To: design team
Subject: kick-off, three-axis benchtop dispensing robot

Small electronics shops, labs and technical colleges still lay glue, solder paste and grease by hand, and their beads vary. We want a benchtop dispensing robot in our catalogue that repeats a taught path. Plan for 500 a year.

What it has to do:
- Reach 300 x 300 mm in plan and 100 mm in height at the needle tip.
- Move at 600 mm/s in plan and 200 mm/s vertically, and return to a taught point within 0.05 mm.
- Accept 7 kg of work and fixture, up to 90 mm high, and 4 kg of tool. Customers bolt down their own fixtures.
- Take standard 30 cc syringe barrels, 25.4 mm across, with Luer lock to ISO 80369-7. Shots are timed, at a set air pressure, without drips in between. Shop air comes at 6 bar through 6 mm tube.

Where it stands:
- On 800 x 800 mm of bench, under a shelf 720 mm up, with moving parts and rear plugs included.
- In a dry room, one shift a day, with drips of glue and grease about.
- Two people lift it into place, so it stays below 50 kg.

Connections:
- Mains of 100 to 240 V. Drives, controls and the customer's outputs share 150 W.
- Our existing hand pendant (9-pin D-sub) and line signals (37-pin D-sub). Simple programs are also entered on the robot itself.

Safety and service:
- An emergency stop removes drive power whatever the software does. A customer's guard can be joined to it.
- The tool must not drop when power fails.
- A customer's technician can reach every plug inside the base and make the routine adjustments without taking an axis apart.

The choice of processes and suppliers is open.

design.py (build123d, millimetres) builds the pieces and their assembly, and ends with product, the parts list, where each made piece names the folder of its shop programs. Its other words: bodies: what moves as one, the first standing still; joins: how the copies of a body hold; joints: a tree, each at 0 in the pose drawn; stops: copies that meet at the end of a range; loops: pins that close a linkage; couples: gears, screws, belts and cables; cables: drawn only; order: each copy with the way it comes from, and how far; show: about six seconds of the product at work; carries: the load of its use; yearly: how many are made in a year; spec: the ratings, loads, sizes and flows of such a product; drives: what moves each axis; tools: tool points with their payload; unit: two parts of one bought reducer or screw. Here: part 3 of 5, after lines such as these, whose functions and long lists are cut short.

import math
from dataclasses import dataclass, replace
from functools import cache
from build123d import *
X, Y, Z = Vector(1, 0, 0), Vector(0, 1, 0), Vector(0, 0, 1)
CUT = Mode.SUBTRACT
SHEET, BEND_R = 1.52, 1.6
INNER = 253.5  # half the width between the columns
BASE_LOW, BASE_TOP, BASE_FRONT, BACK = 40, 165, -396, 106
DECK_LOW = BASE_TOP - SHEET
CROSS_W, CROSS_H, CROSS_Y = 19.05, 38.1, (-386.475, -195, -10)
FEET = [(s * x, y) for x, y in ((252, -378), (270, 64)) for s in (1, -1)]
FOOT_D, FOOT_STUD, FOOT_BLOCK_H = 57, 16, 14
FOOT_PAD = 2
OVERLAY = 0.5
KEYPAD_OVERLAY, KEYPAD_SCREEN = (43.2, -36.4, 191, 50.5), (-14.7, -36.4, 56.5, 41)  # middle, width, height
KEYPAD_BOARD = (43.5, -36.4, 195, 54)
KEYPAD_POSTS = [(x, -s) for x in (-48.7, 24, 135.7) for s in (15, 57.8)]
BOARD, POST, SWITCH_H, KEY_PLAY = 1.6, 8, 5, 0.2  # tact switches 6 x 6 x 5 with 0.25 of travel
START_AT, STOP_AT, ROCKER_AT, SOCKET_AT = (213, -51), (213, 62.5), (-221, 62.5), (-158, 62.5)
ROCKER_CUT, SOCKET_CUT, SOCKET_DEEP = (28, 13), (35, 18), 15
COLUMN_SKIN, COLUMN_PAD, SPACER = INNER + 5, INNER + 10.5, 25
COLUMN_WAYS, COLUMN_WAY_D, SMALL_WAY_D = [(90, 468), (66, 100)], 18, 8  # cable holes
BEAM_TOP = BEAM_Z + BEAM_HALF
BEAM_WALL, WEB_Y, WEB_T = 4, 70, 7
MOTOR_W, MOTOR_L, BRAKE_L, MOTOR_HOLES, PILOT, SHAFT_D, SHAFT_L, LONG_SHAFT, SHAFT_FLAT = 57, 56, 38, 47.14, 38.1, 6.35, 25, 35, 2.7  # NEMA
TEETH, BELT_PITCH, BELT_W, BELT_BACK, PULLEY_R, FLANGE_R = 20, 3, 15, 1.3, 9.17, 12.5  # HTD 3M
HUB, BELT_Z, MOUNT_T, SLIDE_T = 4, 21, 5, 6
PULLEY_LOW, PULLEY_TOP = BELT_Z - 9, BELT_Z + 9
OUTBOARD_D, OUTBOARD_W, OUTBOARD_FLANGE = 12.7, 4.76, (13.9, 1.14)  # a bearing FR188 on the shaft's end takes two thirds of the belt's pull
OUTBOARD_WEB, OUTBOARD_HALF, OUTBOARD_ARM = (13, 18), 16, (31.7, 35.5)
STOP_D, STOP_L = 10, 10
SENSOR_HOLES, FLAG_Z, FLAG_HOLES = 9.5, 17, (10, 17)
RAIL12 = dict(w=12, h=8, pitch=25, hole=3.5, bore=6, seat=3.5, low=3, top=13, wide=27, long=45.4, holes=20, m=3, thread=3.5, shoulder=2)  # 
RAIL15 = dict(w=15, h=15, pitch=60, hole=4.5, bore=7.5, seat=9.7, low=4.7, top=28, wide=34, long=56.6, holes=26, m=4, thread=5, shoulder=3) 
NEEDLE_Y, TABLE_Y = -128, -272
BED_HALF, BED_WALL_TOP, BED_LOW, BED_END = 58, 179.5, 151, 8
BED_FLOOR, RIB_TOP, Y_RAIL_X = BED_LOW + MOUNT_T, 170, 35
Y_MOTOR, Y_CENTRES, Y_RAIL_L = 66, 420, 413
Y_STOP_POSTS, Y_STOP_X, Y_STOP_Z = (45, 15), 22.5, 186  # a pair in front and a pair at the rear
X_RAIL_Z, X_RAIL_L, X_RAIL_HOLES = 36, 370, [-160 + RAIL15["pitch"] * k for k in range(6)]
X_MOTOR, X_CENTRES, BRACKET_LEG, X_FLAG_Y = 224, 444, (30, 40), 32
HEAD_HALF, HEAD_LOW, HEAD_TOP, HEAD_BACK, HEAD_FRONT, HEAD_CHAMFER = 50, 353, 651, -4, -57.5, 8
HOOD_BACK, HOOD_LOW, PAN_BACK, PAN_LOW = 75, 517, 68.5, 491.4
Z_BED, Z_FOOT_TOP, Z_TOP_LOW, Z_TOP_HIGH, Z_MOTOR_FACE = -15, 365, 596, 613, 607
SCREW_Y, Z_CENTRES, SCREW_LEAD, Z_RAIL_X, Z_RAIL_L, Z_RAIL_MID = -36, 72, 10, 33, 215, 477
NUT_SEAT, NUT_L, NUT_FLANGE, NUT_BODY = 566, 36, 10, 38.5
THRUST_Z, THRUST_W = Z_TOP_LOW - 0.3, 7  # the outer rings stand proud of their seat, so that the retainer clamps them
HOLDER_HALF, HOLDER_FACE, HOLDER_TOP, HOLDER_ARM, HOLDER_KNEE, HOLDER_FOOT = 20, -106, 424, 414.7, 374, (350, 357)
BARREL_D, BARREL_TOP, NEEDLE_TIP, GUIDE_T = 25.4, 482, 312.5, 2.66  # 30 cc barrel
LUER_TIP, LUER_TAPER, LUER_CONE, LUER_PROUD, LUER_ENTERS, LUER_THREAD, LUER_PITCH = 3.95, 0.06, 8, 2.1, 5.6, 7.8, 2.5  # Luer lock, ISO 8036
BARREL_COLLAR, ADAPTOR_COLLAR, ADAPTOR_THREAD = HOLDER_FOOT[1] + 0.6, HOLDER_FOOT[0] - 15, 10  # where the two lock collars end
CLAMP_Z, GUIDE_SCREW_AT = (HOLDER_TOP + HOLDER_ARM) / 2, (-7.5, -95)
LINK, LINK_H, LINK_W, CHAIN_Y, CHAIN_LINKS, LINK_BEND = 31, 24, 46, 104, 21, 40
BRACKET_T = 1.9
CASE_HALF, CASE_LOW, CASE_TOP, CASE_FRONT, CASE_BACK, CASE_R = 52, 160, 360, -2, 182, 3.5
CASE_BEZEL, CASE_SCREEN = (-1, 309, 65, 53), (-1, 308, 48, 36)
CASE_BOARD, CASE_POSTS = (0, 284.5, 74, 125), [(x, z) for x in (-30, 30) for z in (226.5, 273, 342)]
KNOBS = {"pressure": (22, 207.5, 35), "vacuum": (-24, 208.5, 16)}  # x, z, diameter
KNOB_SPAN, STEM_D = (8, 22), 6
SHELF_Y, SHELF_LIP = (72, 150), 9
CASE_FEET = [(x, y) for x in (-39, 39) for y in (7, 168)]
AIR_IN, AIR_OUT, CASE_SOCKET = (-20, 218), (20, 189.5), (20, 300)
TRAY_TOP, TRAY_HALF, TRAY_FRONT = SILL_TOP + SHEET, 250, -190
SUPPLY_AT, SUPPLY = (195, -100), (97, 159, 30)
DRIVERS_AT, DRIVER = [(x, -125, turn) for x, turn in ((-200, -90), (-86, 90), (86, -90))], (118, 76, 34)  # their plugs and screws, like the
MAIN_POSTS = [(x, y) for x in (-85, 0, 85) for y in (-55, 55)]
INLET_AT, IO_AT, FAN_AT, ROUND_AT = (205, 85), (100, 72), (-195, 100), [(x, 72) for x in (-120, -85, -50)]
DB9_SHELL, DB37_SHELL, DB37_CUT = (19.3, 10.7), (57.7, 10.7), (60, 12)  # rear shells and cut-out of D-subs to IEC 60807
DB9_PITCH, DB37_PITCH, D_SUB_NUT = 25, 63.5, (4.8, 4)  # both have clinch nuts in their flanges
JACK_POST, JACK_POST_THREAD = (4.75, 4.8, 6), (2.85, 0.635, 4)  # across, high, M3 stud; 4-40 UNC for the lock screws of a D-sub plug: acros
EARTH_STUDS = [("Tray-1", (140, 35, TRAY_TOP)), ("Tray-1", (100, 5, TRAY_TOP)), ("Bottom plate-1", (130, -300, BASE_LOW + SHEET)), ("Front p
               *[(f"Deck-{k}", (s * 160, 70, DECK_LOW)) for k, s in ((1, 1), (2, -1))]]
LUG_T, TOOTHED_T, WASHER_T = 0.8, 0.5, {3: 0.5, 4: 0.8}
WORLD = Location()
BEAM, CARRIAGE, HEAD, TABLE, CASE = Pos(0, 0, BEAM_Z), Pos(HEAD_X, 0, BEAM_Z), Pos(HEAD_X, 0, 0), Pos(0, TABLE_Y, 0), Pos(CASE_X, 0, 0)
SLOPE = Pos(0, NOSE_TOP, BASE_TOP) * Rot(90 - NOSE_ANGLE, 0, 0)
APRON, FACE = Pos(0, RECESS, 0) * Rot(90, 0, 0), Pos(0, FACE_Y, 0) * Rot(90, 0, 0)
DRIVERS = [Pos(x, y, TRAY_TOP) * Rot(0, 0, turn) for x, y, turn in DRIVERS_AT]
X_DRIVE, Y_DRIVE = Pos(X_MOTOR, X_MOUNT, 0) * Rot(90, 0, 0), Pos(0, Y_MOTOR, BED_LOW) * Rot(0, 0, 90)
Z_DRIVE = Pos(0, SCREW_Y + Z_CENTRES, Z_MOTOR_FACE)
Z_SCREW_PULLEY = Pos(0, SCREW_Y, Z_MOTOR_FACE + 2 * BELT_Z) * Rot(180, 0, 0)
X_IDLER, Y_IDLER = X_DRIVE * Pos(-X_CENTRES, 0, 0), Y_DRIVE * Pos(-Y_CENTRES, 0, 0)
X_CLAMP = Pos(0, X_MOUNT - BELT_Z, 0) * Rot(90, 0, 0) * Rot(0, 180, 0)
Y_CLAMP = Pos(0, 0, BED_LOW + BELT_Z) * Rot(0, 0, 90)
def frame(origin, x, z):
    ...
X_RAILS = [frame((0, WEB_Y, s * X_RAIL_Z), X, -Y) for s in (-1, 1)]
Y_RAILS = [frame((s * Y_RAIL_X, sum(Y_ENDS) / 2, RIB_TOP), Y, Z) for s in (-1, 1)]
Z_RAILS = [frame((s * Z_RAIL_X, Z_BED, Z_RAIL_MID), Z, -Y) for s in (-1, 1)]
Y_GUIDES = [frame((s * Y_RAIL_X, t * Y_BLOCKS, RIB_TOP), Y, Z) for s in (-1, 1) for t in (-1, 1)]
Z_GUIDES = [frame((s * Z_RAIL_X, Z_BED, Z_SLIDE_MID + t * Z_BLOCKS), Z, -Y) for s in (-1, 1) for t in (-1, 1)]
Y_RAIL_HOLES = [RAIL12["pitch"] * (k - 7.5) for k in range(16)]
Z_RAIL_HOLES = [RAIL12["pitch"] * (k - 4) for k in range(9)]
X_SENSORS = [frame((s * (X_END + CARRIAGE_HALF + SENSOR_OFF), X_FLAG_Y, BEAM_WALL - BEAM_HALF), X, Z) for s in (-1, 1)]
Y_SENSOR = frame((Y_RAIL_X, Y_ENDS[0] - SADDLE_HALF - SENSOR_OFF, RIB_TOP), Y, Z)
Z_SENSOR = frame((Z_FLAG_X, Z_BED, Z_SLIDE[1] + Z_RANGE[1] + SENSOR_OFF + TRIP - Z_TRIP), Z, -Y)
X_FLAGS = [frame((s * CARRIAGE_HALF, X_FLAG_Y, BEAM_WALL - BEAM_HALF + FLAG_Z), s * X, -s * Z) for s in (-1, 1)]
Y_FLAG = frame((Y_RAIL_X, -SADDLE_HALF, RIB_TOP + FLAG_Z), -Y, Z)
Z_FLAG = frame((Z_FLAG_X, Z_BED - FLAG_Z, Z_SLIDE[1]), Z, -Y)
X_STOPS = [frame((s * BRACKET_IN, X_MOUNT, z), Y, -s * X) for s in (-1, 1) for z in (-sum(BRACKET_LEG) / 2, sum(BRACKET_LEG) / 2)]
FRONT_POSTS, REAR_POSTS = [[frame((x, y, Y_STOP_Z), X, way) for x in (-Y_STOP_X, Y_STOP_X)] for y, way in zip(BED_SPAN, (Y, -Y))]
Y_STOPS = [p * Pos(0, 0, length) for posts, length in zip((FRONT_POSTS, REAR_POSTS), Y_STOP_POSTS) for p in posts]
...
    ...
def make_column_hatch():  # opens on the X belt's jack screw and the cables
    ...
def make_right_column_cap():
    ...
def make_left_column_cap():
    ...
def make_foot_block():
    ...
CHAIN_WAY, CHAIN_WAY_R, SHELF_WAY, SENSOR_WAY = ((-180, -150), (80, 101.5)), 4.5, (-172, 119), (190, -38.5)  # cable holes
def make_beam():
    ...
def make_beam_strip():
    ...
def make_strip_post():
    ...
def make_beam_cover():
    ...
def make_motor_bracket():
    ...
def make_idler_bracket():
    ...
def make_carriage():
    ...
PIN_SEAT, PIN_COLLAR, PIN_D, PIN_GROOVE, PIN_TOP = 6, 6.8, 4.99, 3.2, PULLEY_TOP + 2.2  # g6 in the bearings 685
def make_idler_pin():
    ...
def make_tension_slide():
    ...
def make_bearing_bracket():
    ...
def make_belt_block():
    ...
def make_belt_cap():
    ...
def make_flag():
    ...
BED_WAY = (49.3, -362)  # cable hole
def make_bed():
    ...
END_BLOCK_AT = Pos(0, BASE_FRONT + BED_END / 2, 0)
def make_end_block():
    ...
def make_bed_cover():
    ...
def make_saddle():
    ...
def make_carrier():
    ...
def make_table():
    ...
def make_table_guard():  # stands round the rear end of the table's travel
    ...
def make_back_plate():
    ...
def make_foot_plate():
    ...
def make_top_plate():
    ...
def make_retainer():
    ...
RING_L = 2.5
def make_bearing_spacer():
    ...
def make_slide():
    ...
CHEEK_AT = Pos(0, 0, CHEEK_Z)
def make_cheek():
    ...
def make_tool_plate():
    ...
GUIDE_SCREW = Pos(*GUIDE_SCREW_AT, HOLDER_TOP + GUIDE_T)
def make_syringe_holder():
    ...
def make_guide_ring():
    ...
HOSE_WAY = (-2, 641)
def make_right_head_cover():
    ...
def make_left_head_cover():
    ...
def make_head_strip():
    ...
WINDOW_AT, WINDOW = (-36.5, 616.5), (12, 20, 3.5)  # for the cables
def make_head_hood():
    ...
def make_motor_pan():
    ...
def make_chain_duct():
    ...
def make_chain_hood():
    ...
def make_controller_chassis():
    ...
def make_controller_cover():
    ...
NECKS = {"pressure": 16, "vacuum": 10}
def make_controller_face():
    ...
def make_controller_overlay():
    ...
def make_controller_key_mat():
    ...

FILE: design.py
@cache
def make_controller_bracket():
    with BuildPart() as shelf:
        low, out, lip, (front, back) = CASE_LOW - BRACKET_T, CASE_HALF + BRACKET_T, 2 - CASE_HALF + BRACKET_T, SHELF_Y
        flat = (front + BRACKET_T + 2, back - BRACKET_T - 2)
        folded(Y, [(lip, low - SHELF_LIP), (lip, low), (out, low), (out, 310)], [flat, flat, (12, flat[1])], BRACKET_T, 2)
        folded(X, [(front + BRACKET_T, low - SHELF_LIP), (front + BRACKET_T, low), (back - BRACKET_T, low), (back - BRACKET_T, low - SHELF_LIP)], (lip + 2, out - BRACKET_T - 2), BRACKET_T, 2)
        nuts = bores([(at.X, at.Y, CASE_LOW) for at, _ in AIR_PART_SCREWS.seats], Z, 8, BRACKET_T)
        return drilled(shelf, nuts, clear(SHELF_SCREWS), carried(CASE.inverse(), clear(HANGER_SCREWS, thick=BRACKET_T) + clear(TIE_SCREWS, SHEET, BRACKET_T)))


def knob_profile(d):
    (low, top), r = KNOB_SPAN, d / 2
    return [(0, low), (r - 0.6, low), (r, low + 0.6), (r, top - 1), (r - 1, top), (0, top)]


def knob(d):
    with BuildPart() as part:
        turned(knob_profile(d))
        mouth = Vector(0, -d / 2, KNOB_SCREW.seats[0][0].Z)
        return drilled(part, bores([(0, 0, KNOB_SPAN[0])], -Z, STEM_D, 10, False, fit=True), [Bore(mouth, -Y, 3, d / 2 - 2, True, True)])


@cache
def make_pressure_knob():  # knurled
    return knob(KNOBS["pressure"][2])


@cache
def make_vacuum_knob():  # knurled
    return knob(KNOBS["vacuum"][2])


# ---------------------------------------------------------------- bought parts

@cache
def make_screw(kind, d, length):
    wide, high, key = HEADS[kind][1][d]
    r, tip = d / 2, [(0, -length), (0.38 * d, -length), (d / 2, 0.12 * d - length)]
    head, top = {"Cap": ([(r, 0), (wide / 2, 0), (wide / 2, 0.9 * high), (0.45 * wide, high)], high), "Button": ([(r, 0), (wide / 2, 0), (wide / 2, 0.15 * high), (0.42 * wide, 0.6 * high), (0.26 * wide, high)], high),
                 "Flat": ([(r, -high), (wide / 2, 0)], 0), "Set": ([(r, 0)], 0)}[kind]
    with BuildPart() as screw:
        turned([*tip, *head, (0, top)])
        hexagon(key, (top - 0.45 * d, top), CUT)
    return screw.part


@cache
def make_ring(bore, d, length):
    with BuildPart() as ring:
        rod(d, (0, length))
        rod(bore, (0, length), CUT)
    return ring.part


@cache
def make_nut(d, flats, high):
    with BuildPart() as nut:
        hexagon(flats, (0, high))
        rod(d, (0, high), CUT)
    return nut.part


@cache
def make_nylon_nut():
    with BuildPart() as nut:
        hexagon(5.5, (0, 2.4))
        rod(5.2, (2.4, 4))
        rod(3, (0, 4), CUT)
    return nut.part


@cache
def make_clinch_nut(d):
    with BuildPart() as nut:
        turned([(d / 2, -0.9), (CLINCH_HOLE / 2, -0.9), (CLINCH_HOLE / 2, 0), (3.15, 0), (3.15, 1.5), (d / 2, 1.5)])
    return nut.part


@cache
def make_pin(d, length):
    with BuildPart() as pin:
        turned([(0, 0), (0.4 * d, 0), (d / 2, 0.1 * d), (d / 2, length - 0.1 * d), (0.4 * d, length), (0, length)])
    return pin.part


@cache
def make_stud(d, length):
    with BuildPart() as stud:
        turned([(0, 0), (d / 2, 0), (d / 2, length - 0.12 * d), (0.38 * d, length), (0, length)])
    return stud.part


@cache
def make_hex_spacer(length, stud, d=3):
    with BuildPart() as spacer:
        hexagon({3: 5.5, 4: 7}[d], (0, length))
        rod(d, (-stud, 0))
        rod(d, (length - 7.5, length), CUT)
    return spacer.part


@cache
def make_clip():
    with BuildPart() as clip:
        rod(7, (0, 0.6))
        rod(PIN_GROOVE, (0, 0.6), CUT)
        block((0, 4), either(1.35), (0, 0.6), CUT)
    return clip.part


@cache
def make_foot():
    with BuildPart() as foot:
        turned([(0, FOOT_PAD), (FOOT_D / 2, FOOT_PAD), (FOOT_D / 2, 11, 1.5), (14, 23), (0, 23)])
        hexagon(14, (23, BASE_LOW - 6.8))
        rod(8, (23, BASE_LOW + FOOT_STUD))
    return foot.part


@cache
def make_foot_pad():
    with BuildPart() as pad:
        turned([(0, 0), (FOOT_D / 2, 0, 1.5), (FOOT_D / 2, FOOT_PAD), (0, FOOT_PAD)])
    return pad.part


@cache
def make_rubber_stop():
    with BuildPart() as stop:
        turned([(0, -6), (2, -6), (2, 0), (STOP_D / 2, 0), (STOP_D / 2, STOP_L, 1), (0, STOP_L)])
    return stop.part


def rail_section(size, play=0):
    w, h, waist = size["w"] / 2 + play, size["h"], size["w"] / 2 - 1 + play
    return symmetric([(w, 0), (w, 0.55 * h + play), (waist, 0.6 * h + play), (waist, 0.75 * h - play), (w, 0.8 * h - play), (w, h + 4 * play)])


def rail(size, length, holes):
    with BuildPart() as bar:
        prism(X, rail_section(size), either(length / 2))
        rods(Z, [(x, 0) for x in holes], size["hole"], (0, size["h"]), CUT)
        rods(Z, [(x, 0) for x in holes], size["bore"], (size["seat"], size["h"]), CUT)
    return bar.part


@cache
def make_x_rail():
    return rail(RAIL15, X_RAIL_L, X_RAIL_HOLES)


@cache
def make_y_rail():
    return rail(RAIL12, Y_RAIL_L, Y_RAIL_HOLES)


@cache
def make_z_rail():
    return rail(RAIL12, Z_RAIL_L, Z_RAIL_HOLES)


def guide_block(size):
    with BuildPart() as guide:
        block(either(size["long"] * 0.355), either(size["wide"] / 2), (size["low"], size["top"]))
        block(either(size["long"] / 2), either(size["wide"] / 2 - 0.5), (size["low"], size["top"] - 0.5))  # end caps with wipers
        prism(X, rail_section(size, 0.02), either(size["long"]), CUT)
        rods(Z, [p[:2] for p in square(size["holes"])], size["m"], (size["top"] - size["thread"], size["top"]), CUT)
        if size is RAIL15:
            rods(X, [(0, 22)], 5, (-size["long"] / 2 - 5, -size["long"] / 2))  # grease nipple
    return guide.part


@cache
def make_large_guide_block():
    return guide_block(RAIL15)


@cache
def make_small_guide_block():
    return guide_block(RAIL12)


MOTOR_PLUG = (-MOTOR_W / 2 - 7, 0, 8 - MOTOR_L)
BRAKE_PLUG = (-33, 20, -MOTOR_L - 20)
ROTOR_D, ROTOR_SPAN = 30, (-43, -13)


@cache
def make_motor(brake=False):
    with BuildPart() as motor:
        half, waist = MOTOR_W / 2, 18
        prism(Z, centred(0, 0, MOTOR_W, MOTOR_W, 4), (-6, 0))
        prism(Z, symmetric([(waist, -half), (half, -waist), (half, waist), (waist, half)]), (-MOTOR_L, -6))
        rod(PILOT - 0.04, (0, 1.6))
        block((MOTOR_PLUG[0], -half), either(8), (MOTOR_PLUG[2] - 5, MOTOR_PLUG[2] + 5))
        if brake:
            rod(54, (-MOTOR_L - BRAKE_L, -MOTOR_L))
            block((BRAKE_PLUG[0], -12), (BRAKE_PLUG[1] - 5, BRAKE_PLUG[1] + 5), (BRAKE_PLUG[2] - 4, BRAKE_PLUG[2] + 4))
        rod(SHAFT_D + 0.1, (-MOTOR_L + 4, 2), CUT)
        rod(ROTOR_D + 0.3, (ROTOR_SPAN[0] - 1, ROTOR_SPAN[1] + 1), CUT)
        rods(Z, [p[:2] for p in square(MOTOR_HOLES)], 4, (-6, 0), CUT)
    return motor.part


def shaft_flats(span):
    block((SHAFT_FLAT, 5), either(5), span, CUT)
    block(either(5), (SHAFT_FLAT, 5), span, CUT)


@cache
def make_rotor(shaft):
    with BuildPart() as rotor:
        rod(SHAFT_D, (-MOTOR_L + 4.1, shaft))
        rod(ROTOR_D, ROTOR_SPAN)
        shaft_flats((HUB, SHAFT_L))
    return rotor.part


@cache
def make_outboard_ring():
    with BuildPart() as ring:
        rod(OUTBOARD_D, (0, OUTBOARD_W))
        rod(OUTBOARD_FLANGE[0], (0, OUTBOARD_FLANGE[1]))
        rod(9, (0, OUTBOARD_W), CUT)
    return ring.part


def toothed_wheel():
    rod(2 * PULLEY_R, (PULLEY_LOW, PULLEY_TOP))
    rods(Z, [tuple(Vector(PULLEY_R - 0.25, 0).rotate(Axis.Z, 360 * k / TEETH))[:2] for k in range(TEETH)], 1.9, (PULLEY_LOW + 1, PULLEY_TOP - 1), CUT)
    for z in (PULLEY_LOW, PULLEY_TOP - 1):
        rod(2 * FLANGE_R, (z, z + 1))


@cache
def make_pulley():
    with BuildPart() as pulley:
        toothed_wheel()
        rod(16, (HUB, PULLEY_LOW))
        rod(SHAFT_D + 0.01, (HUB, PULLEY_TOP), CUT)
        add([Bore(way * 8 + Z * at.Z, way, 3, 6, True).solid() for at, way in SET_SCREW.seats], mode=CUT)
    return pulley.part


@cache
def make_idler():
    with BuildPart() as idler:
        toothed_wheel()
        rod(9.4, (PULLEY_LOW, PULLEY_TOP), CUT)
        for z in (PULLEY_LOW, PULLEY_TOP - 5):
            rod(11 - 0.012, (z, z + 5), CUT)  # N7 for a bearing 685
    return idler.part


@cache
def make_belt(centres):  # its teeth lie in the pulleys' grooves
    with BuildPart() as belt:
        for r, mode in ((PULLEY_R + BELT_BACK, Mode.ADD), (PULLEY_R, CUT)):
            prism(Z, rectangle((-centres - r, r), either(r), r), (BELT_Z - BELT_W / 2, BELT_Z + BELT_W / 2), mode)
    return belt.part


LOCK_NUT_Z, LOCK_NUT_H, SCREW_TOP = THRUST_Z + 2 * THRUST_W + RING_L, 6.5, Z_MOTOR_FACE + 2 * BELT_Z - HUB


@cache
def make_ball_screw():
    with BuildPart() as screw:
        neck, journal = LOCK_NUT_Z + LOCK_NUT_H, 8.004 / 2  # k5 for the bearing 688
        turned([(0, Z_FOOT_TOP - 7), (3.5, Z_FOOT_TOP - 7), (journal, Z_FOOT_TOP - 6.5), (journal, Z_FOOT_TOP), (5, Z_FOOT_TOP), (5, Z_FOOT_TOP + 1), (6, Z_FOOT_TOP + 2), (6, THRUST_Z), (4, THRUST_Z),
                (4, neck), (SHAFT_D / 2, neck), (SHAFT_D / 2, SCREW_TOP), (0, SCREW_TOP)])
        block((SHAFT_FLAT, 5), either(5), (SCREW_TOP - 9, SCREW_TOP), CUT)
        block(either(5), (-5, -SHAFT_FLAT), (SCREW_TOP - 9, SCREW_TOP), CUT)
    return screw.part


@cache
def make_ball_nut():
    with BuildPart() as nut:
        rod(40, (0, NUT_FLANGE))
        block(either(15), either(25), (0, NUT_FLANGE), Mode.INTERSECT)
        rod(23.98, (-NUT_BODY, 0))
        rod(12.1, (-NUT_BODY, NUT_FLANGE), CUT)
        rods(Z, [(at.X, at.Y - SCREW_Y) for at, _ in NUT_SCREWS.seats], CLEAR[4], (0, NUT_FLANGE), CUT)
    return nut.part


@cache
def make_lock_nut():
    with BuildPart() as nut:
        hexagon(14, (0, LOCK_NUT_H))
        rod(8, (0, LOCK_NUT_H), CUT)
        rods(Y, [(0, LOCK_NUT_H / 2)], 1.7, (-7, -5.5), CUT)  # socket of its set screw
    return nut.part


@cache
def make_sensor():
    with BuildPart() as sensor:
        block(either(3.5), either(12.7), (0, 2.5))
        block(either(3.5), either(6.4), (0, 17))
        block(either(3.5), either(2.5), (8, 17), CUT)
        rods(Z, [(0, y) for y in either(SENSOR_HOLES)], 3.2, (0, 2.5), CUT)
    return sensor.part


@cache
def make_chain_link(end=False):
    r, half = LINK_H / 2, LINK_W / 2
    with BuildPart() as link:
        for s in (-1, 1):
            outer, gap, inner = (sorted((s * a, s * b)) for a, b in ((half - 2, half), (half - 2.3, half - 2), (half - 4.5, half - 2.3)))
            prism(Y, [(-r, -r, r), (LINK - 5, -r), (LINK - 5, 0), (LINK - 8.5, r), (-r, r, r)], outer)
            prism(Y, [(8.5, -r), (LINK + r, -r, r), (LINK + r, r, r), (8.5, r)], inner)
            prism(Y, rectangle((8.5, LINK - 8.5), either(r)), gap)
            rods(Y, [(LINK, 0)], LINK_H + 0.8, sorted((s * (half - 2.3), s * half)), CUT)
            rods(Y, [(0, 0)], LINK_H + 0.8, sorted((s * (half - 4.5), s * (half - 2))), CUT)
            rods(Y, [(LINK, 0)], 6, sorted((s * (half - 2.3), s * (half - 0.1))))
            rods(Y, [(0, 0)], 6.2, sorted((s * (half - 2), s * half)), CUT)
        block((7, LINK - 7), either(half - 4.5), (-r, 2 - r))
        if end:
            rods(Z, [(at.X, at.Y) for at, _ in ANCHOR_SCREW.seats], CLEAR[3], (-r, 2 - r), CUT)
            rods(Y, [(at.X, at.Z) for at, _ in END_SCREW.seats], 3, (half - 4.5, half), CUT)
        else:
            block((10, LINK - 10), either(half - 4.5), (r - 2, r))
    return link.part


CONE = (368, 383)


def luer_taper(collar, up):
    """A point (radius, z) of the taper, so far up from the tip of the cone whose collar ends at this height."""
    return (LUER_TIP + LUER_TAPER * up) / 2, collar - LUER_PROUD + up


def luer_male(collar):
    """From the cone's tip to the mouth of the collar's thread."""
    root = luer_taper(collar, LUER_CONE)
    return [luer_taper(collar, 0), root, (LUER_THREAD / 2, root[1]), (LUER_THREAD / 2, collar)]


def luer_female(collar):
    """From the end of the lugs' thread to the floor of the socket."""
    mouth = luer_taper(collar, LUER_ENTERS)
    return [(LUER_THREAD / 2, mouth[1]), mouth, luer_taper(collar, LUER_ENTERS - LUER_CONE)]


@cache
def make_barrel():
    with BuildPart() as barrel:
        r, tip = BARREL_D / 2, BARREL_COLLAR - LUER_PROUD
        prism(Z, [(-25, -7, 4), (0, -17, 14), (25, -7, 4), (25, 7, 4), (0, 17, 14), (-25, 7, 4)], (BARREL_TOP - 2.5, BARREL_TOP))
        turned([(0, tip), *luer_male(BARREL_COLLAR), (5.6, BARREL_COLLAR), (5.6, CONE[0]), (r, CONE[1]), (r, BARREL_TOP), (0, BARREL_TOP)])
        turned([(0, tip), (1, tip), (1, CONE[0]), (4, CONE[0] + 1), (r - 1.4, CONE[1] + 0.5), (r - 1.4, BARREL_TOP), (0, BARREL_TOP)], CUT)
    return barrel.part


@cache
def make_piston():
    with BuildPart() as piston:
        r = BARREL_D / 2 - 1.4
        turned([(0, CONE[0] + 4), (3, CONE[0] + 4), (r, CONE[1] + 1), (r, CONE[1] + 9), (r - 1, CONE[1] + 9), (r - 1, CONE[1] + 1.5), (2.5, CONE[0] + 5.2), (0, CONE[0] + 5.2)])
    return piston.part


BARB_TOP, BARB_L = 509, 6


@cache
def make_air_cap():
    with BuildPart() as cap:
        top = BARREL_TOP + 3
        prism(Z, [(-28, -8, 4), (0, -17, 14), (28, -8, 4), (28, 8, 4), (0, 17, 14), (-28, 8, 4)], (BARREL_TOP - 5.5, top + 4.5))
        block(either(20), either(20), (BARREL_TOP - 6, top), CUT)
        block(either(25.4), either(20), (BARREL_TOP - 2.6, top), CUT)
        prism(Y, [(-26, top + 4), (26, top + 4), (26, top + 6), (0, top + 11), (-26, top + 6)], either(1.2))
        prism(X, [(-14, top + 4), (14, top + 4), (0, top + 11)], either(1.2))
        turned([(0, BARREL_TOP - 9.5), (BARREL_D / 2 - 1.4, BARREL_TOP - 9.5), (BARREL_D / 2 - 1.4, top + 1), (4.3, top + 1), (4.3, BARB_TOP - BARB_L - 2), (2.2, BARB_TOP - BARB_L - 1),
                (2.2, BARB_TOP - BARB_L), (1.35, BARB_TOP - BARB_L), (1.35, BARB_TOP - 3), (1.7, BARB_TOP - 3), (1.2, BARB_TOP), (0, BARB_TOP)])  # barb for a hose 4 x 2.5
        rod(1.6, (BARREL_TOP - 10, BARB_TOP), CUT)
    return cap.part


@cache
def make_luer_adaptor():
    """Screwed into the holder's foot; its neck stands above the foot, and the barrel is twisted on to it."""
    with BuildPart() as adaptor:
        (sole, foot), socket = HOLDER_FOOT, luer_female(BARREL_COLLAR)
        turned([(1, ADAPTOR_COLLAR - LUER_PROUD), *luer_male(ADAPTOR_COLLAR), (5.6, ADAPTOR_COLLAR), (5.6, sole - 4), (6.3, sole - 4), (6.3, sole), (ADAPTOR_THREAD / 2, sole), (ADAPTOR_THREAD / 2, foot - 0.5),
                (LUER_THREAD / 2, foot - 0.5), *socket, (1, socket[-1][1])])
        for s in (-1, 1):  # spanner flats
            block(sorted((s * 5.5, s * 7)), either(7), (sole - 4, sole), CUT)
    return adaptor.part


@cache
def make_needle():
    with BuildPart() as needle:
        hub = ADAPTOR_COLLAR
        turned([(0.6, NEEDLE_TIP), (0.83, NEEDLE_TIP), (0.83, hub - 11), (3.3, hub - 6.5), (LUER_THREAD / 2, hub - 0.5), *luer_female(hub), (0.6, hub - 8)])  # 16 gauge
    return needle.part


CLAMP_REACH = 10


@cache
def make_clamp_screw():
    with BuildPart() as screw:
        turned([(0, -CLAMP_REACH), (2, -CLAMP_REACH), (2, 0), (4.2, 0), (4.8, 0.6), (4.8, 8.4), (4.2, 9), (0, 9)])
    return screw.part


@cache
def make_ring_screw():
    with BuildPart() as screw:
        turned([(0, -8), (1.5, -8), (1.5, 0), (4, 0), (4, 2), (1.5, 2), (1.5, 14), (4, 14), (4, 22.3), (3.5, 22.8), (0, 22.8)])
    return screw.part


@cache
def make_screen(w, h, top):
    with BuildPart() as glass:
        block(either(w / 2 - 0.2), either(h / 2 - 0.2), (-SHEET, top))
    return glass.part


@cache
def make_keypad_display():
    with BuildPart() as display:
        block(either(KEYPAD_SCREEN[2] / 2 + 2), either(KEYPAD_SCREEN[3] / 2 + 2), (-POST, -SHEET))
    return display.part


@cache
def make_controller_display():
    with BuildPart() as display:
        x, z, w, h = CASE_BEZEL
        block(either(w / 2 + 1.5), either(h / 2 + 1.5), (-POST, -SHEET))
        prism(Z, centred(0, 0, w - 0.4, h - 0.4, 0.5), (-SHEET, OVERLAY + 0.3))
        prism(Z, centred(CASE_SCREEN[0] - x, CASE_SCREEN[1] - z, CASE_SCREEN[2] - 0.4, CASE_SCREEN[3] - 0.4), (-SHEET, OVERLAY + 0.3), CUT)
    return display.part


BUTTON_DEEP = 32


@cache
def make_start_button():
    with BuildPart() as button:
        turned([(0, -BUTTON_DEEP), (8.5, -BUTTON_DEEP), (8.5, -12), (9.5, -12), (9.5, 0), (11, 0), (11, 1), (9.5, 2.5), (7.5, 2.5), (7.5, 6.5, 1), (0, 6.5)])
    return button.part


@cache
def make_stop_button():
    with BuildPart() as button:
        turned([(0, -BUTTON_DEEP), (7.5, -BUTTON_DEEP), (7.5, -12), (8, -12), (8, 0), (9.5, 0), (9.5, 3), (6.5, 3), (6.5, 8), (11.5, 9, 1), (11.5, 16, 2), (6, 17.5), (0, 17.5)])
    return button.part


@cache
def make_rocker():
    with BuildPart() as rocker:
        w, h = ROCKER_CUT[0] / 2, ROCKER_CUT[1] / 2
        prism(Z, centred(0, 0, 2 * w + 4, 2 * h + 3.5, 1), (0, 2))
        prism(Y, [(-11, 2), (11, 2), (11, 6), (0, 3.3), (-11, 2.6)], either(h - 1))
        block(either(w - 2.2), either(h - 0.15), (-18, 0))
        for s in (-1, 1):
            prism(Y, [(s * (w - 2.2), -16), (s * (w - 0.15), -14), (s * (w - 0.15), -6), (s * (w + 0.5), -SHEET - 0.05), (s * (w - 0.15), -SHEET - 0.05), (s * (w - 0.15), -0.4), (s * (w - 1), -0.4), (s * (w - 1), -13), (s * (w - 2.2), -13)], either(3))
    return rocker.part


@cache
def make_d_sub(pitch, nose, shell):
    """Its flange lies against the inside of the wall."""
    with BuildPart() as socket:
        ears = [(x, 0) for x in either(pitch / 2)]
        prism(Z, centred(0, 0, pitch + 6, 12.5, 1), (-1, 0))
        prism(Z, d_shape(nose, 7.9), (-9, 6))
        prism(Z, d_shape(*shell), (-5, -1))
        rods(Z, ears, D_SUB_NUT[0], (-D_SUB_NUT[1], -1))
        rods(Z, ears, 3, (-D_SUB_NUT[1], 0), CUT)
    return socket.part


@cache
def make_jack_post():
    (flats, high, stud), (d, _, deep) = JACK_POST, JACK_POST_THREAD
    with BuildPart() as post:
        hexagon(flats, (0, high))
        rod(3, (-stud, 0))
        rod(d, (high - deep, high), CUT)
    return post.part


@cache
def make_inlet():
    with BuildPart() as inlet:
        prism(Z, [(-25, -5, 3), (-14, -19, 3), (14, -19, 3), (25, -5, 3), (25, 5, 3), (14, 19, 3), (-14, 19, 3), (-25, 5, 3)], (0, 3), holes=[(at.X, 0, 3.4) for at, _ in INLET_SCREW.seats])
        prism(Z, centred(0, 0, 28, 32, 2), (-45, 0))
        prism(Z, [(-12, -3), (12, -3), (12, 8), (7, 13), (-7, 13), (-12, 8)], (-13, 3), CUT)  # IEC C14
        for x, y in ((-7, 3), (0, 7), (7, 3)):
            block((x - 1, x + 1), (y - 2, y + 2), (-13, 0))
    return inlet.part


ROUND_DEEP, PLUG_L = 15, 36


def round_pins(count):
    return [tuple(Vector(0, 3.8).rotate(Axis.Z, 360 * k / count))[:2] for k in range(count)]


@cache
def make_round_socket(pins):  # no plug fits another's socket
    with BuildPart() as socket:
        turned([(0, -ROUND_DEEP), (6, -ROUND_DEEP), (6, -9), (8, -9), (8, 0), (9.5, 0), (9.5, 1.5), (8, 1.5), (8, 7), (6.5, 7), (6.5, 0), (0, 0)])
        rods(Z, round_pins(pins), 1.5, (0, 5.5))
    return socket.part


@cache
def make_round_plug(pins):
    with BuildPart() as part:
        turned([(0, 0.5), (6.45, 0.5), (6.45, 7), (8, 7), (8, 2), (9.5, 2), (9.5, 11), (7.5, 11), (7.5, PLUG_L - 8), (5, PLUG_L - 6), (5, PLUG_L), (0, PLUG_L)])
        rods(Z, round_pins(pins), 1.5, (0.5, 6.5), CUT)
    return part.part


@cache
def make_dust_cap():
    with BuildPart() as cap:
        turned([(0, 7), (8, 7), (8, 2), (9.5, 2), (9.5, 9, 0.8), (0, 9)])
    return cap.part


CLIP_LANES, CLIP_OFF = (-8.5, -13.7), 3.8  # the leads' places below the screw and off the face


@cache
def make_cable_clip():
    with BuildPart() as clip:
        block(either(5), (-6, 4.5), (0, CLIP_SCREWS.grip))
        prism(X, centred(sum(CLIP_LANES) / 2, CLIP_OFF, 12.8, 2 * CLIP_OFF, 3.7), either(5))
        prism(X, centred(sum(CLIP_LANES) / 2, CLIP_OFF, 10.4, 5.2, 2.5), either(5), CUT)
        rod(CLEAR[3], (0, CLIP_SCREWS.grip), CUT)
    return clip.part


@cache
def make_fan():
    with BuildPart() as fan:
        span = (-SHEET - 15, -SHEET)
        prism(Z, centred(0, 0, 60, 60, 4), span, holes=[(0, 0, 57)] + [(at.X, at.Y, 3.4) for at, _ in FAN_SCREW.seats])
        rod(26, (span[0], span[1] - 1))
        for k in range(7):
            add(Solid.make_box(17, 12, 1).moved(Rot(0, 0, 360 * k / 7) * Pos(10, 0, sum(span) / 2) * Rot(40, 0, 0) * Pos(0, -6, -0.5)))
        block(either(29), either(1.5), (span[0], span[0] + 1.5))
    return fan.part


@cache
def make_supply():
    with BuildPart() as supply:
        w, d, h = SUPPLY
        block(either(w / 2), either(d / 2), (0, h))
        block((-w / 2 + 5, w / 2 - 15), (d / 2 - 16, d / 2), (18, h), CUT)  # terminal strip
        rods(Z, SUPPLY_HOLES, 3, (0, 4), CUT)
    return supply.part


@cache
def make_driver():
    with BuildPart() as driver:
        w, d, h = DRIVER
        prism(Z, centred(0, 0, w, d), (0, 3), holes=[(at.X, at.Y, 3.6) for at, _ in DRIVER_SCREW.seats])
        block(either(w / 2 - 9), either(d / 2), (3, h))
        for x in ((-46, -18), (0, 18), (20, 46)):  # signal, supply and motor plugs
            block(x, (d / 2, d / 2 + 10), (14, 26))
    return driver.part


@cache
def make_earth_lug():
    with BuildPart() as lug:
        prism(Z, rectangle((-4.5, 16), either(4.5), 4.5), (0, LUG_T), holes=[(0, 0, 4.3)])
        block((8, 16), either(2.5), (0, 4))
    return lug.part


def panel_valve(neck, wide, deep, port=None):
    """A valve behind the face, with two push-in ports at its back."""
    with BuildPart() as valve:
        prism(Z, centred(0, 0, wide, wide, 3), (-deep, -SHEET))
        rod(neck, (-SHEET, 6))
        rods(Z, [(x, 0) for x in either(6)], 9, (-deep - 8, -deep))
        rod(STEM_D + 0.05, (-14, 6), CUT)
        if port:
            rods(Y, [(0, port)], 5, (wide / 2 - 6, wide / 2), CUT)
    return valve.part


REGULATOR_W, REGULATOR_DEEP, GAUGE_PORT, GAUGE_H, NEEDLE_VALVE_DEEP = 26, 50, -38, 18, 30


@cache
def make_regulator():
    return panel_valve(NECKS["pressure"], REGULATOR_W, REGULATOR_DEEP, GAUGE_PORT)


@cache
def make_pressure_sensor():
    with BuildPart() as sensor:
        rod(5, (-4.5, 0))
        hexagon(8, (0, 5))
        prism(Z, centred(0, 0, 9, 9, 1), (5, GAUGE_H))
        rod(1.5, (-4.5, 4), CUT)
    return sensor.part


@cache
def make_needle_valve():
    return panel_valve(NECKS["vacuum"], 22, NEEDLE_VALVE_DEEP)


@cache
def make_stem():
    with BuildPart() as stem:
        rod(STEM_D - 0.02, (-13.9, KNOB_SPAN[0] + 8))
        block(either(4), (-4, -STEM_FLAT), (KNOB_SPAN[0], KNOB_SPAN[1]), CUT)
    return stem.part


def air_part(high):
    prism(Z, centred(0, 0, 31, 12, 2), (0, AIR_PART_SCREW.grip), holes=[(at.X, 0, 3.4) for at, _ in AIR_PART_SCREW.seats])
    block(either(8), either(16), (0, high))


@cache
def make_solenoid_valve():
    with BuildPart() as valve:
        air_part(36)
        block(either(9), either(13), (36, 62))  # coil
        rods(Y, [(0, 28)], 9, (0, 24))
        rods(Y, [(0, 12)], 9, either(24))
    return valve.part


@cache
def make_ejector():
    with BuildPart() as ejector:
        air_part(20)
        rods(Y, [(0, 12)], 9, (-24, 0))
        rods(Y, [(0, 12)], 11, (0, 32))  # silencer
        rod(9, (0, 28))
    return ejector.part


FITTING_DEEP = 24


@cache
def make_bulkhead(tube):
    with BuildPart() as fitting:
        hexagon(14, (0, 5))
        rod(12, (-FITTING_DEEP + 8, 0))
        rod(11, (-FITTING_DEEP, 12))
        rod(tube, (-FITTING_DEEP, 12), CUT)
    return fitting.part


SPLITTER_DEEP = FITTING_DEEP + 24


@cache
def make_splitter():
    with BuildPart() as splitter:
        rod(6, (-FITTING_DEEP - 2, -FITTING_DEEP + 14))
        prism(Z, centred(0, 0, 22, 10, 5), (-SPLITTER_DEEP, -FITTING_DEEP - 1))
        rod(4, (-FITTING_DEEP - 9, 0), CUT)
        block(either(7), either(1.5), (-FITTING_DEEP - 9, -FITTING_DEEP - 6), CUT)
        rods(Z, [(x, 0) for x in either(6)], 4, (-SPLITTER_DEEP, -FITTING_DEEP - 7), CUT)
    return splitter.part


@cache
def make_bush(w, h, r, wall):
    """Lines a cable hole: its flange stands on z = 0, and four barbed arms snap behind the wall."""
    grown = lambda by: centred(0, 0, w + 2 * by, h + 2 * by, r + by)
    barb = -wall - 0.1
    with BuildPart() as bush:
        prism(Z, grown(0.8), (0, 1))
        prism(Z, grown(-0.05), (barb, 0))
        loft([outline(grown(0.35), across(Z, barb)), outline(grown(-0.2), across(Z, barb - 1))])
        prism(Z, grown(-0.8), (barb - 1, 1), CUT)
        for x, y in ((w, 0.6), (0.6, h)):
            block(either(x), either(y), (barb - 1, 0), CUT)
    return bush.part


@cache
def make_case_foot():
    with BuildPart() as foot:
        turned([(0, -4), (5, -4), (6, 0), (0, 0)])
    return foot.part


@cache
def make_grommet():
    with BuildPart() as grommet:
        turned([(2, -SHEET - 1.5), (4.5, -SHEET - 1.5), (4.5, -SHEET), (3.5, -SHEET), (3.5, 0), (4.5, 0), (4.5, 1.5), (2, 1.5)])
    return grommet.part


@cache
def make_hole_plug():
    with BuildPart() as stopper:
        r = KEY_WAY / 2
        turned([(0, -SHEET - 1.5), (r - 0.1, -SHEET - 1.5), (r + 0.5, -SHEET), (r, -SHEET), (r, 0), (r + 1.5, 0), (r + 1.5, 1), (0, 1)])
    return stopper.part

# ---------------------------------------------------------------- assembly

def placed(kind, d, length):
    return [s.module * Location(Plane(at, z_dir=out)) * make_screw(kind, d, length) for s in FITTED if (s.kind, s.d, s.length) == (kind, d, length) for at, out in s.seats]


def pinned(module, pins):
    return [module * Location(Plane(Vector(at) - out * DOWEL_IN, z_dir=out)) for at, out in pins]


DRIVES, IDLERS = [BEAM * X_DRIVE, Y_DRIVE], [BEAM * X_IDLER, Y_IDLER]
CLAMPS = [CARRIAGE * X_CLAMP, TABLE * Y_CLAMP]
IDLER_BEARINGS = [p * Pos(0, 0, z) for p in IDLERS for z in (PULLEY_LOW, PULLEY_TOP - 5)]
SPINDLE, SYRINGE = HEAD * Pos(0, SCREW_Y, 0), HEAD * Pos(0, NEEDLE_Y, 0)
THRUST_BEARINGS = [SPINDLE * Pos(0, 0, THRUST_Z + z) for z in (0, THRUST_W)]
OUTBOARD_BEARINGS = [p * Pos(0, 0, OUTBOARD_ARM[0] - OUTBOARD_FLANGE[1]) for p in DRIVES]
DOWEL_SETS = {"foot": (HEAD, FOOT_DOWELS), "top": (HEAD, TOP_DOWELS), "head": (HEAD, HEAD_DOWELS), "cross": (WORLD, CROSS_DOWELS), "column": (WORLD, COLUMN_DOWELS), "bed": (WORLD, BED_DOWELS)}
OVER, INWARD = Rot(0, 180, 0), Rot(180, 0, 0)
CASE_FACE = CASE * FACE
CASE_REAR = [CASE * on_back(p, CASE_BACK) for p in (AIR_IN, AIR_OUT, CASE_SOCKET)]
ROUND_SOCKETS = [*map(on_back, ROUND_AT), CASE_REAR[2]]
START, STOP = SLOPE * Pos(*START_AT, 0), APRON * Pos(*STOP_AT, 0)
NUT_H = 3.5
BEHIND = Pos(0, 0, -SHEET - NUT_H)
KEYPAD, TIMER = SLOPE * Pos(*KEYPAD_BOARD[:2], -POST - BOARD), CASE_FACE * Pos(*CASE_BOARD[:2], -POST - BOARD)
EARTHS = [Pos(at) * (INWARD if name.startswith("Deck") else WORLD) for name, at in EARTH_STUDS]
LUGS = [*EARTHS, *[frame(p.position, -Z, Y) for s in (FRONT_BONDS, REAR_BONDS) for p in along(s, BOND_GRIP)]]
CLIPS = [on_back((at.X, at.Z), at.Y - CLIP_SCREWS.grip) for at, _ in CLIP_SCREWS.seats]
GAUGE = CASE * KNOB_PLACES["pressure"] * frame((0, REGULATOR_W / 2, GAUGE_PORT), X, Y)
NYLON_NUTS = along(FAN_SCREWS, FAN_SCREWS.grip, -1)
CLINCH_NUTS = {d: [p for s in CLINCH_SETS if s.d == d for p in along(s, s.grip + SHEET, -1)] for d in (2.5, 3)}
WASHERS = {d: [p for s in WASHED if s.d == d for p in along(s, WASHER_T[d])] for d in WASHER_T}
LARGE_BUSHES = [frame((s * COLUMN_PAD, y, z), Y, s * X) for s in (1, -1) for y, z in COLUMN_WAYS]
SMALL_BUSHES = [BEAM * on_back((s * SENSOR_WAY[0], SENSOR_WAY[1]), WEB_Y + WEB_T) for s in (-1, 1)]
HOLE_PLUGS = [*[Pos(*p) for p in COVER_KEYS], *[HEAD * frame(p, X, -Y) for p in STRIP_KEYS], *[HEAD * Pos(*p) for p in HOOD_KEYS]]
STANDOFFS = [SLOPE * Pos(*p, 0) * INWARD for p in KEYPAD_POSTS] + [MAIN * Pos(*p, -POST) for p in MAIN_POSTS] + [CASE_FACE * Pos(*p, 0) * INWARD for p in CASE_POSTS]

if __name__ == "__main__":
    assembly = Compound(children=[
        WORLD * make_right_side(),  # Right side-1
        WORLD * make_left_side(),  # Left side-1
        *[Pos(0, y, 0) * make_cross_member() for y in CROSS_Y],  # Cross member
        WORLD * make_right_corner_cap(),  # Right corner cap-1
        WORLD * make_left_corner_cap(),  # Left corner cap-1
        Pos(DECK_MID) * make_deck(),  # Deck-1
        Pos(-DECK_MID.X, DECK_MID.Y, DECK_MID.Z) * OVER * make_deck(),  # Deck-2
        *[Pos(*p, BASE_TOP) * INWARD * make_stud(3, 10) for p in DECK_PEGS],  # Deck stud
        *[Pos(*p, DECK_LOW - PEG_L) * make_deck_peg() for p in DECK_PEGS],  # Deck peg
        *[p * make_nylon_nut() for p in NYLON_NUTS],  # Nut M3
        *[p * make_clinch_nut(2.5) for p in CLINCH_NUTS[2.5]],  # Clinch nut M2.5
        *[p * make_clinch_nut(3) for p in CLINCH_NUTS[3]],  # Clinch nut M3
        *[p * make_ring(3.2, 7, WASHER_T[3]) for p in WASHERS[3]],  # Washer M3
        *[p * make_ring(4.3, 9, WASHER_T[4]) for p in WASHERS[4]],  # Washer M4
        *[p * make_cable_clip() for p in CLIPS],  # Cable clip
        WORLD * make_bottom_plate(),  # Bottom plate-1
        *[Pos(*p, 0) * make_foot() for p in FEET],  # Foot
        *[Pos(*p, 0) * make_foot_pad() for p in FEET],  # Foot pad
        *[Pos(*p, BASE_LOW - 6.8) * make_nut(8, 13, 6.8) for p in FEET],  # Nut M8
        WORLD * make_front_panel(),  # Front panel-1
        PENDANT * make_socket_recess(),  # Socket recess-1
        PENDANT * make_d_sub(DB9_PITCH, 16.3, DB9_SHELL),  # Pendant socket-1
        APRON * Pos(*ROCKER_AT, 0) * make_rocker(),  # Mains switch-1
        STOP * make_stop_button(),  # Stop button-1
        START * make_start_button(),  # Start button-1
        START * BEHIND * make_nut(19, 22, NUT_H),  # Panel nut M19-1
        *[p * make_nut(16, 19, NUT_H) for p in [STOP * BEHIND, *[s * BEHIND for s in ROUND_SOCKETS], CASE * KNOB_PLACES["pressure"] * Pos(0, 0, OVERLAY)]],  # Panel nut M16
        SLOPE * make_keypad_overlay(),  # Keypad overlay-1
        SLOPE * make_key_mat(),  # Key mat-1
        SLOPE * Pos(*KEYPAD_SCREEN[:2], 0) * make_keypad_display(),  # Keypad display-1
        SLOPE * Pos(*KEYPAD_SCREEN[:2], 0) * make_screen(*KEYPAD_SCREEN[2:], OVERLAY),  # Keypad screen-1
        KEYPAD * make_keypad_board(),  # Keypad board-1
        *[p * make_ring(3, 4.2, POST) for p in STANDOFFS],  # Standoff
        WORLD * make_tray(),  # Tray-1
        Pos(*SUPPLY_AT, TRAY_TOP) * make_supply(),  # Power supply-1
        *[p * make_driver() for p in DRIVERS],  # Stepper driver
        MAIN * make_main_board(),  # Main board-1
        on_back(INLET_AT) * make_inlet(),  # Mains inlet-1
        on_back(IO_AT, BACK) * make_d_sub(DB37_PITCH, 54.8, DB37_SHELL),  # IO socket-1
        *[p * make_jack_post() for p in JACK_POSTS],  # Jack post
        *[p * make_round_socket(3) for p in ROUND_SOCKETS[::3]],  # Round socket
        ROUND_SOCKETS[1] * make_round_socket(4),  # Aux socket-1
        ROUND_SOCKETS[2] * make_round_socket(6),  # Start box socket-1
        on_back(FAN_AT) * make_fan(),  # Fan-1
        *[p * make_round_plug(3) for p in ROUND_SOCKETS[::3]],  # Round plug
        ROUND_SOCKETS[1] * make_dust_cap(),  # Dust cap-1
        ROUND_SOCKETS[2] * make_round_plug(6),  # Bridging plug-1
        *[p * Pos(0, 0, -SHEET) * make_stud(4, 10) for p in EARTHS],  # Earth stud
        *[p * make_earth_lug() for p in LUGS],  # Earth lug
        *[p * Pos(0, 0, LUG_T) * make_ring(4.3, 8, TOOTHED_T) for p in LUGS],  # Toothed washer
        *[p * Pos(0, 0, LUG_T + TOOTHED_T) * make_nut(4, 7, 3.2) for p in EARTHS],  # Nut M4
        WORLD * make_right_column(),  # Right column-1
        WORLD * make_left_column(),  # Left column-1
        WORLD * make_right_column_cover(),  # Right column cover-1
        WORLD * make_left_column_cover(),  # Left column cover-1
        WORLD * make_column_hatch(),  # Column hatch-1
        WORLD * make_right_column_cap(),  # Right column cap-1
        WORLD * make_left_column_cap(),  # Left column cap-1
        *[Pos(*p, BASE_LOW) * Rot(0, 0, a) * make_foot_block() for p, a in zip(FEET[2:], (0, 180))],  # Foot block
        *[p * make_hex_spacer(SPACER, 6) for p in SPACERS],  # Cover spacer
        *[p * make_bush(COLUMN_WAY_D, COLUMN_WAY_D, COLUMN_WAY_D / 2, COLUMN_PAD - INNER) for p in LARGE_BUSHES],  # Large cable bush
        *[p * make_bush(SMALL_WAY_D, SMALL_WAY_D, SMALL_WAY_D / 2, WEB_T) for p in SMALL_BUSHES],  # Small cable bush
        Pos(*BED_WAY, BED_FLOOR) * make_bush(SMALL_WAY_D, SMALL_WAY_D, SMALL_WAY_D / 2, MOUNT_T),  # Bed bush-1
        Pos(*[sum(span) / 2 for span in CHAIN_WAY], BEAM_TOP) * make_bush(*[hi - lo for lo, hi in CHAIN_WAY], CHAIN_WAY_R, BEAM_WALL),  # Beam bush-1
        BEAM * make_beam(),  # Beam-1
        BEAM * make_beam_strip(),  # Beam strip-1
        *[BEAM * p * make_strip_post() for p in (WORLD, OVER)],  # Strip post
        BEAM * make_beam_cover(),  # Beam cover-1
        WORLD * make_table_guard(),  # Table guard-1
        BEAM * make_motor_bracket(),  # Motor bracket-1
        BEAM * make_idler_bracket(),  # Idler bracket-1
        *[BEAM * p * make_x_rail() for p in X_RAILS],  # X rail
        *[CARRIAGE * p * make_large_guide_block() for p in X_RAILS],  # Large guide block
        CARRIAGE * make_carriage(),  # Carriage-1
        *[p * make_motor() for p in DRIVES],  # Motor
        *[p * make_rotor(LONG_SHAFT) for p in DRIVES],  # Motor rotor
        *[p * make_bearing_bracket() for p in DRIVES],  # Bearing bracket
        *[p * make_ring(SHAFT_D + 0.02, 8.6, OUTBOARD_W) for p in OUTBOARD_BEARINGS],  # Outboard bearing inner
        *[p * make_outboard_ring() for p in OUTBOARD_BEARINGS],  # Outboard bearing outer
        *[p * make_pulley() for p in [*DRIVES, HEAD * Z_DRIVE, HEAD * Z_SCREW_PULLEY]],  # Pulley
        *[p * make_tension_slide() for p in IDLERS],  # Tension slide
        *[p * make_idler_pin() for p in IDLERS],  # Idler pin
        *[p * make_idler() for p in IDLERS],  # Idler
        *[p * make_ring(5, 6.9, 5) for p in IDLER_BEARINGS],  # Idler bearing inner
        *[p * make_ring(7.3, 11, 5) for p in IDLER_BEARINGS],  # Idler bearing outer
        *[p * Pos(0, 0, PULLEY_LOW + 5) * make_ring(5.1, 7, PULLEY_TOP - PULLEY_LOW - 10) for p in IDLERS],  # Idler sleeve
        *[p * Pos(0, 0, PULLEY_TOP + 0.1) * make_clip() for p in IDLERS],  # Clip
        DRIVES[0] * make_belt(X_CENTRES),  # X belt-1
        DRIVES[1] * make_belt(Y_CENTRES),  # Y belt-1
        *[p * make_belt_block() for p in CLAMPS],  # Belt block
        *[p * make_belt_cap() for p in CLAMPS],  # Belt cap
        *[p * make_sensor() for p in [*[BEAM * s for s in X_SENSORS], Y_SENSOR, HEAD * Z_SENSOR]],  # Home sensor
        *[p * make_flag() for p in [*[CARRIAGE * f for f in X_FLAGS], TABLE * Y_FLAG, HEAD * Z_FLAG]],  # Flag
        *[p * make_rubber_stop() for p in [*[BEAM * s for s in X_STOPS], *[HEAD * s for s in Z_STOPS], *Y_STOPS]],  # Rubber stop
        *[p * make_hex_spacer(Y_STOP_POSTS[0], 6, 4) for p in FRONT_POSTS],  # Front stop post
        *[p * make_hex_spacer(Y_STOP_POSTS[1], 6, 4) for p in REAR_POSTS],  # Rear stop post
        *[p * make_hex_spacer(RIB_TOP - BED_FLOOR, 5) for p in Y_SENSOR_POSTS],  # Sensor spacer
        WORLD * make_bed(),  # Bed-1
        END_BLOCK_AT * make_end_block(),  # End block-1
        Pos(0, BACK - BED_END / 2, 0) * Rot(0, 0, 180) * make_end_block(),  # End block-2
        WORLD * make_bed_cover(),  # Bed cover-1
        *[p * make_y_rail() for p in Y_RAILS],  # Y rail
        *[p * make_small_guide_block() for p in [*[TABLE * g for g in Y_GUIDES], *[HEAD * g for g in Z_GUIDES]]],  # Small guide block
        TABLE * make_saddle(),  # Saddle-1
        TABLE * make_carrier(),  # Carrier-1
        TABLE * make_table(),  # Table-1
        HEAD * make_back_plate(),  # Back plate-1
        HEAD * make_foot_plate(),  # Foot plate-1
        HEAD * make_top_plate(),  # Top plate-1
        *[p * make_pin(DOWEL_D, DOWEL_L) for pins in DOWEL_SETS.values() for p in pinned(*pins)],  # Dowel
        *[p * make_pin(DOWEL_D, LONG_DOWEL) for p in pinned(WORLD, BEAM_DOWELS)],  # Long dowel
        HEAD * make_retainer(),  # Retainer-1
        *[HEAD * p * make_z_rail() for p in Z_RAILS],  # Z rail
        SPINDLE * make_ball_screw(),  # Ball screw-1
        SPINDLE * Pos(0, 0, NUT_SEAT) * make_ball_nut(),  # Ball nut-1
        *[p * make_ring(8, 12.6, THRUST_W) for p in THRUST_BEARINGS],  # Thrust bearing inner
        *[p * make_ring(13, 22, THRUST_W) for p in THRUST_BEARINGS],  # Thrust bearing outer
        SPINDLE * Pos(0, 0, Z_FOOT_TOP - 5) * make_ring(8, 10.6, 5),  # Foot bearing inner-1
        SPINDLE * Pos(0, 0, Z_FOOT_TOP - 5) * make_ring(11, 16, 5),  # Foot bearing outer-1
        SPINDLE * Pos(0, 0, LOCK_NUT_Z - RING_L) * make_bearing_spacer(),  # Bearing spacer-1
        SPINDLE * Pos(0, 0, LOCK_NUT_Z) * make_lock_nut(),  # Lock nut-1
        HEAD * Z_DRIVE * make_motor(True),  # Brake motor-1
        HEAD * Z_DRIVE * make_rotor(SHAFT_L),  # Brake motor rotor-1
        HEAD * Z_DRIVE * Rot(0, 0, 90) * make_belt(Z_CENTRES),  # Z belt-1
        HEAD * make_slide(),  # Slide-1
        *[HEAD * CHEEK_AT * p * make_cheek() for p in (WORLD, OVER)],  # Cheek
        HEAD * make_tool_plate(),  # Tool plate-1
        HEAD * make_right_head_cover(),  # Right head cover-1
        HEAD * make_left_head_cover(),  # Left head cover-1
        HEAD * make_head_strip(),  # Head strip-1
        HEAD * make_head_hood(),  # Head hood-1
        HEAD * make_motor_pan(),  # Motor pan-1
        HEAD * frame((HEAD_HALF, *HOSE_WAY), Y, X) * make_grommet(),  # Grommet-1
        Pos(*SHELF_WAY, BEAM_TOP) * make_grommet(),  # Grommet-2
        *[p * make_hole_plug() for p in HOLE_PLUGS],  # Hole plug
        HEAD * make_syringe_holder(),  # Syringe holder-1
        HEAD * make_guide_ring(),  # Guide ring-1
        HEAD * GUIDE_SCREW * make_ring_screw(),  # Ring screw-1

        SYRINGE * frame((0, -BARREL_D / 2 - CLAMP_REACH, CLAMP_Z), X, -Y) * make_clamp_screw(),  # Clamp screw-1
        SYRINGE * make_barrel(),  # Syringe barrel-1
        SYRINGE * make_piston(),  # Syringe piston-1
        SYRINGE * make_air_cap(),  # Air cap-1
        SYRINGE * make_luer_adaptor(),  # Luer adaptor-1
        SYRINGE * make_needle(),  # Needle-1
        HEAD * make_chain_duct(),  # Chain duct-1
        HEAD * on_back(WINDOW_AT, HOOD_BACK) * make_bush(*WINDOW, SHEET),  # Window bush-1
        WORLD * make_chain_hood(),  # Chain hood-1
        *[p * make_chain_link(True) for p in (LINKS[0], LINKS[-1])],  # Chain end
        *[p * make_chain_link() for p in LINKS[1:-1]],  # Chain link
        CASE * make_controller_bracket(),  # Controller bracket-1
        CASE * make_controller_chassis(),  # Controller chassis-1
        *[CASE * Pos(*p, CASE_LOW) * make_case_foot() for p in CASE_FEET],  # Controller foot
        CASE * make_controller_cover(),  # Controller cover-1
        CASE * make_controller_face(),  # Controller face-1
        CASE_FACE * make_controller_overlay(),  # Controller overlay-1
        CASE_FACE * make_controller_key_mat(),  # Controller key mat-1
        CASE_FACE * Pos(*CASE_BEZEL[:2], 0) * make_controller_display(),  # Controller display-1
        CASE_FACE * Pos(*CASE_SCREEN[:2], 0) * make_screen(*CASE_SCREEN[2:], OVERLAY),  # Controller screen-1
        TIMER * make_timer_board(),  # Timer board-1
        CASE * KNOB_PLACES["pressure"] * make_regulator(),  # Regulator-1
        GAUGE * make_pressure_sensor(),  # Pressure sensor-1
        CASE * KNOB_PLACES["pressure"] * make_stem(),  # Regulator stem-1
        CASE * KNOB_PLACES["pressure"] * make_pressure_knob(),  # Pressure knob-1
        CASE * KNOB_PLACES["vacuum"] * make_needle_valve(),  # Vacuum valve-1
        CASE * KNOB_PLACES["vacuum"] * make_stem(),  # Vacuum valve stem-1
        CASE * KNOB_PLACES["vacuum"] * make_vacuum_knob(),  # Vacuum knob-1
        CASE * KNOB_PLACES["vacuum"] * Pos(0, 0, OVERLAY) * make_nut(10, 14, NUT_H),  # Panel nut M10-1
        CASE * VALVE * make_solenoid_valve(),  # Solenoid valve-1
        CASE * EJECTOR * make_ejector(),  # Ejector-1
        CASE_REAR[0] * make_bulkhead(6),  # Air inlet-1
        CASE_REAR[0] * make_splitter(),  # Air splitter-1
        CASE_REAR[1] * make_bulkhead(4),  # Air outlet-1
        *[p * BEHIND * make_nut(12, 14, NUT_H) for p in CASE_REAR[:2]],  # Panel nut M12
        *placed("Button", 2.5, 5),  # Button screw M2.5x5
        *placed("Button", 2.5, 6),  # Button screw M2.5x6
        *placed("Button", 3, 5),  # Button screw M3x5
        *placed("Button", 3, 6),  # Button screw M3x6
        *placed("Button", 3, 8),  # Button screw M3x8
        *placed("Button", 3, 10),  # Button screw M3x10
        *placed("Button", 3, 22),  # Button screw M3x22
        *placed("Button", 4, 6),  # Button screw M4x6
        *placed("Button", 4, 8),  # Button screw M4x8
        *placed("Cap", 3, 8),  # Cap screw M3x8
        *placed("Cap", 3, 10),  # Cap screw M3x10
        *placed("Cap", 3, 12),  # Cap screw M3x12
        *placed("Cap", 3, 20),  # Cap screw M3x20
        *placed("Cap", 3, 25),  # Cap screw M3x25
        *placed("Cap", 4, 10),  # Cap screw M4x10
        *placed("Cap", 4, 12),  # Cap screw M4x12
        *placed("Cap", 4, 14),  # Cap screw M4x14
        *placed("Cap", 4, 16),  # Cap screw M4x16
        *placed("Cap", 4, 20),  # Cap screw M4x20
        *placed("Cap", 4, 25),  # Cap screw M4x25
        *placed("Cap", 5, 16),  # Cap screw M5x16
        *placed("Cap", 5, 20),  # Cap screw M5x20
        *placed("Cap", 5, 25),  # Cap screw M5x25
        *placed("Cap", 6, 20),  # Cap screw M6x20
        *placed("Flat", 3, 10),  # Flat screw M3x10
        *placed("Flat", 3, 12),  # Flat screw M3x12
        *placed("Flat", 4, 12),  # Flat screw M4x12
        *placed("Flat", 4, 16),  # Flat screw M4x16
        *placed("Set", 3, 5),  # Set screw M3x5
        *placed("Set", 4, 20),  # Set screw M4x20
    ])


# ---------------------------------------------------------------- product

def one(*names):
    return [f"{name}-1" for name in names]


def some(name, *numbers):
    return [f"{name}-{k}" for k in numbers]


def every(name, count):
    return some(name, *range(1, count + 1))


def named(s, among=FITTED, name=lambda s: s.name):
    """The copies of a set of screws, or of what goes with them."""
    before = sum(len(o.seats) for o in among[:among.index(s)] if name(o) == name(s))
    return some(name(s), *range(before + 1, before + 1 + len(s.seats)))


def nuts_of(s):
    return named(s, CLINCH_SETS, lambda s: f"Clinch nut M{s.d:g}")


def washers_of(s):
    return named(s, WASHED, lambda s: f"Washer M{s.d:g}")


def put(copies, way=None, travel=700, **more):
    step = {"put": [copies] if isinstance(copies, str) else copies, **more}
    return step if way is None else {**step, "from": tuple(way), "travel": travel}
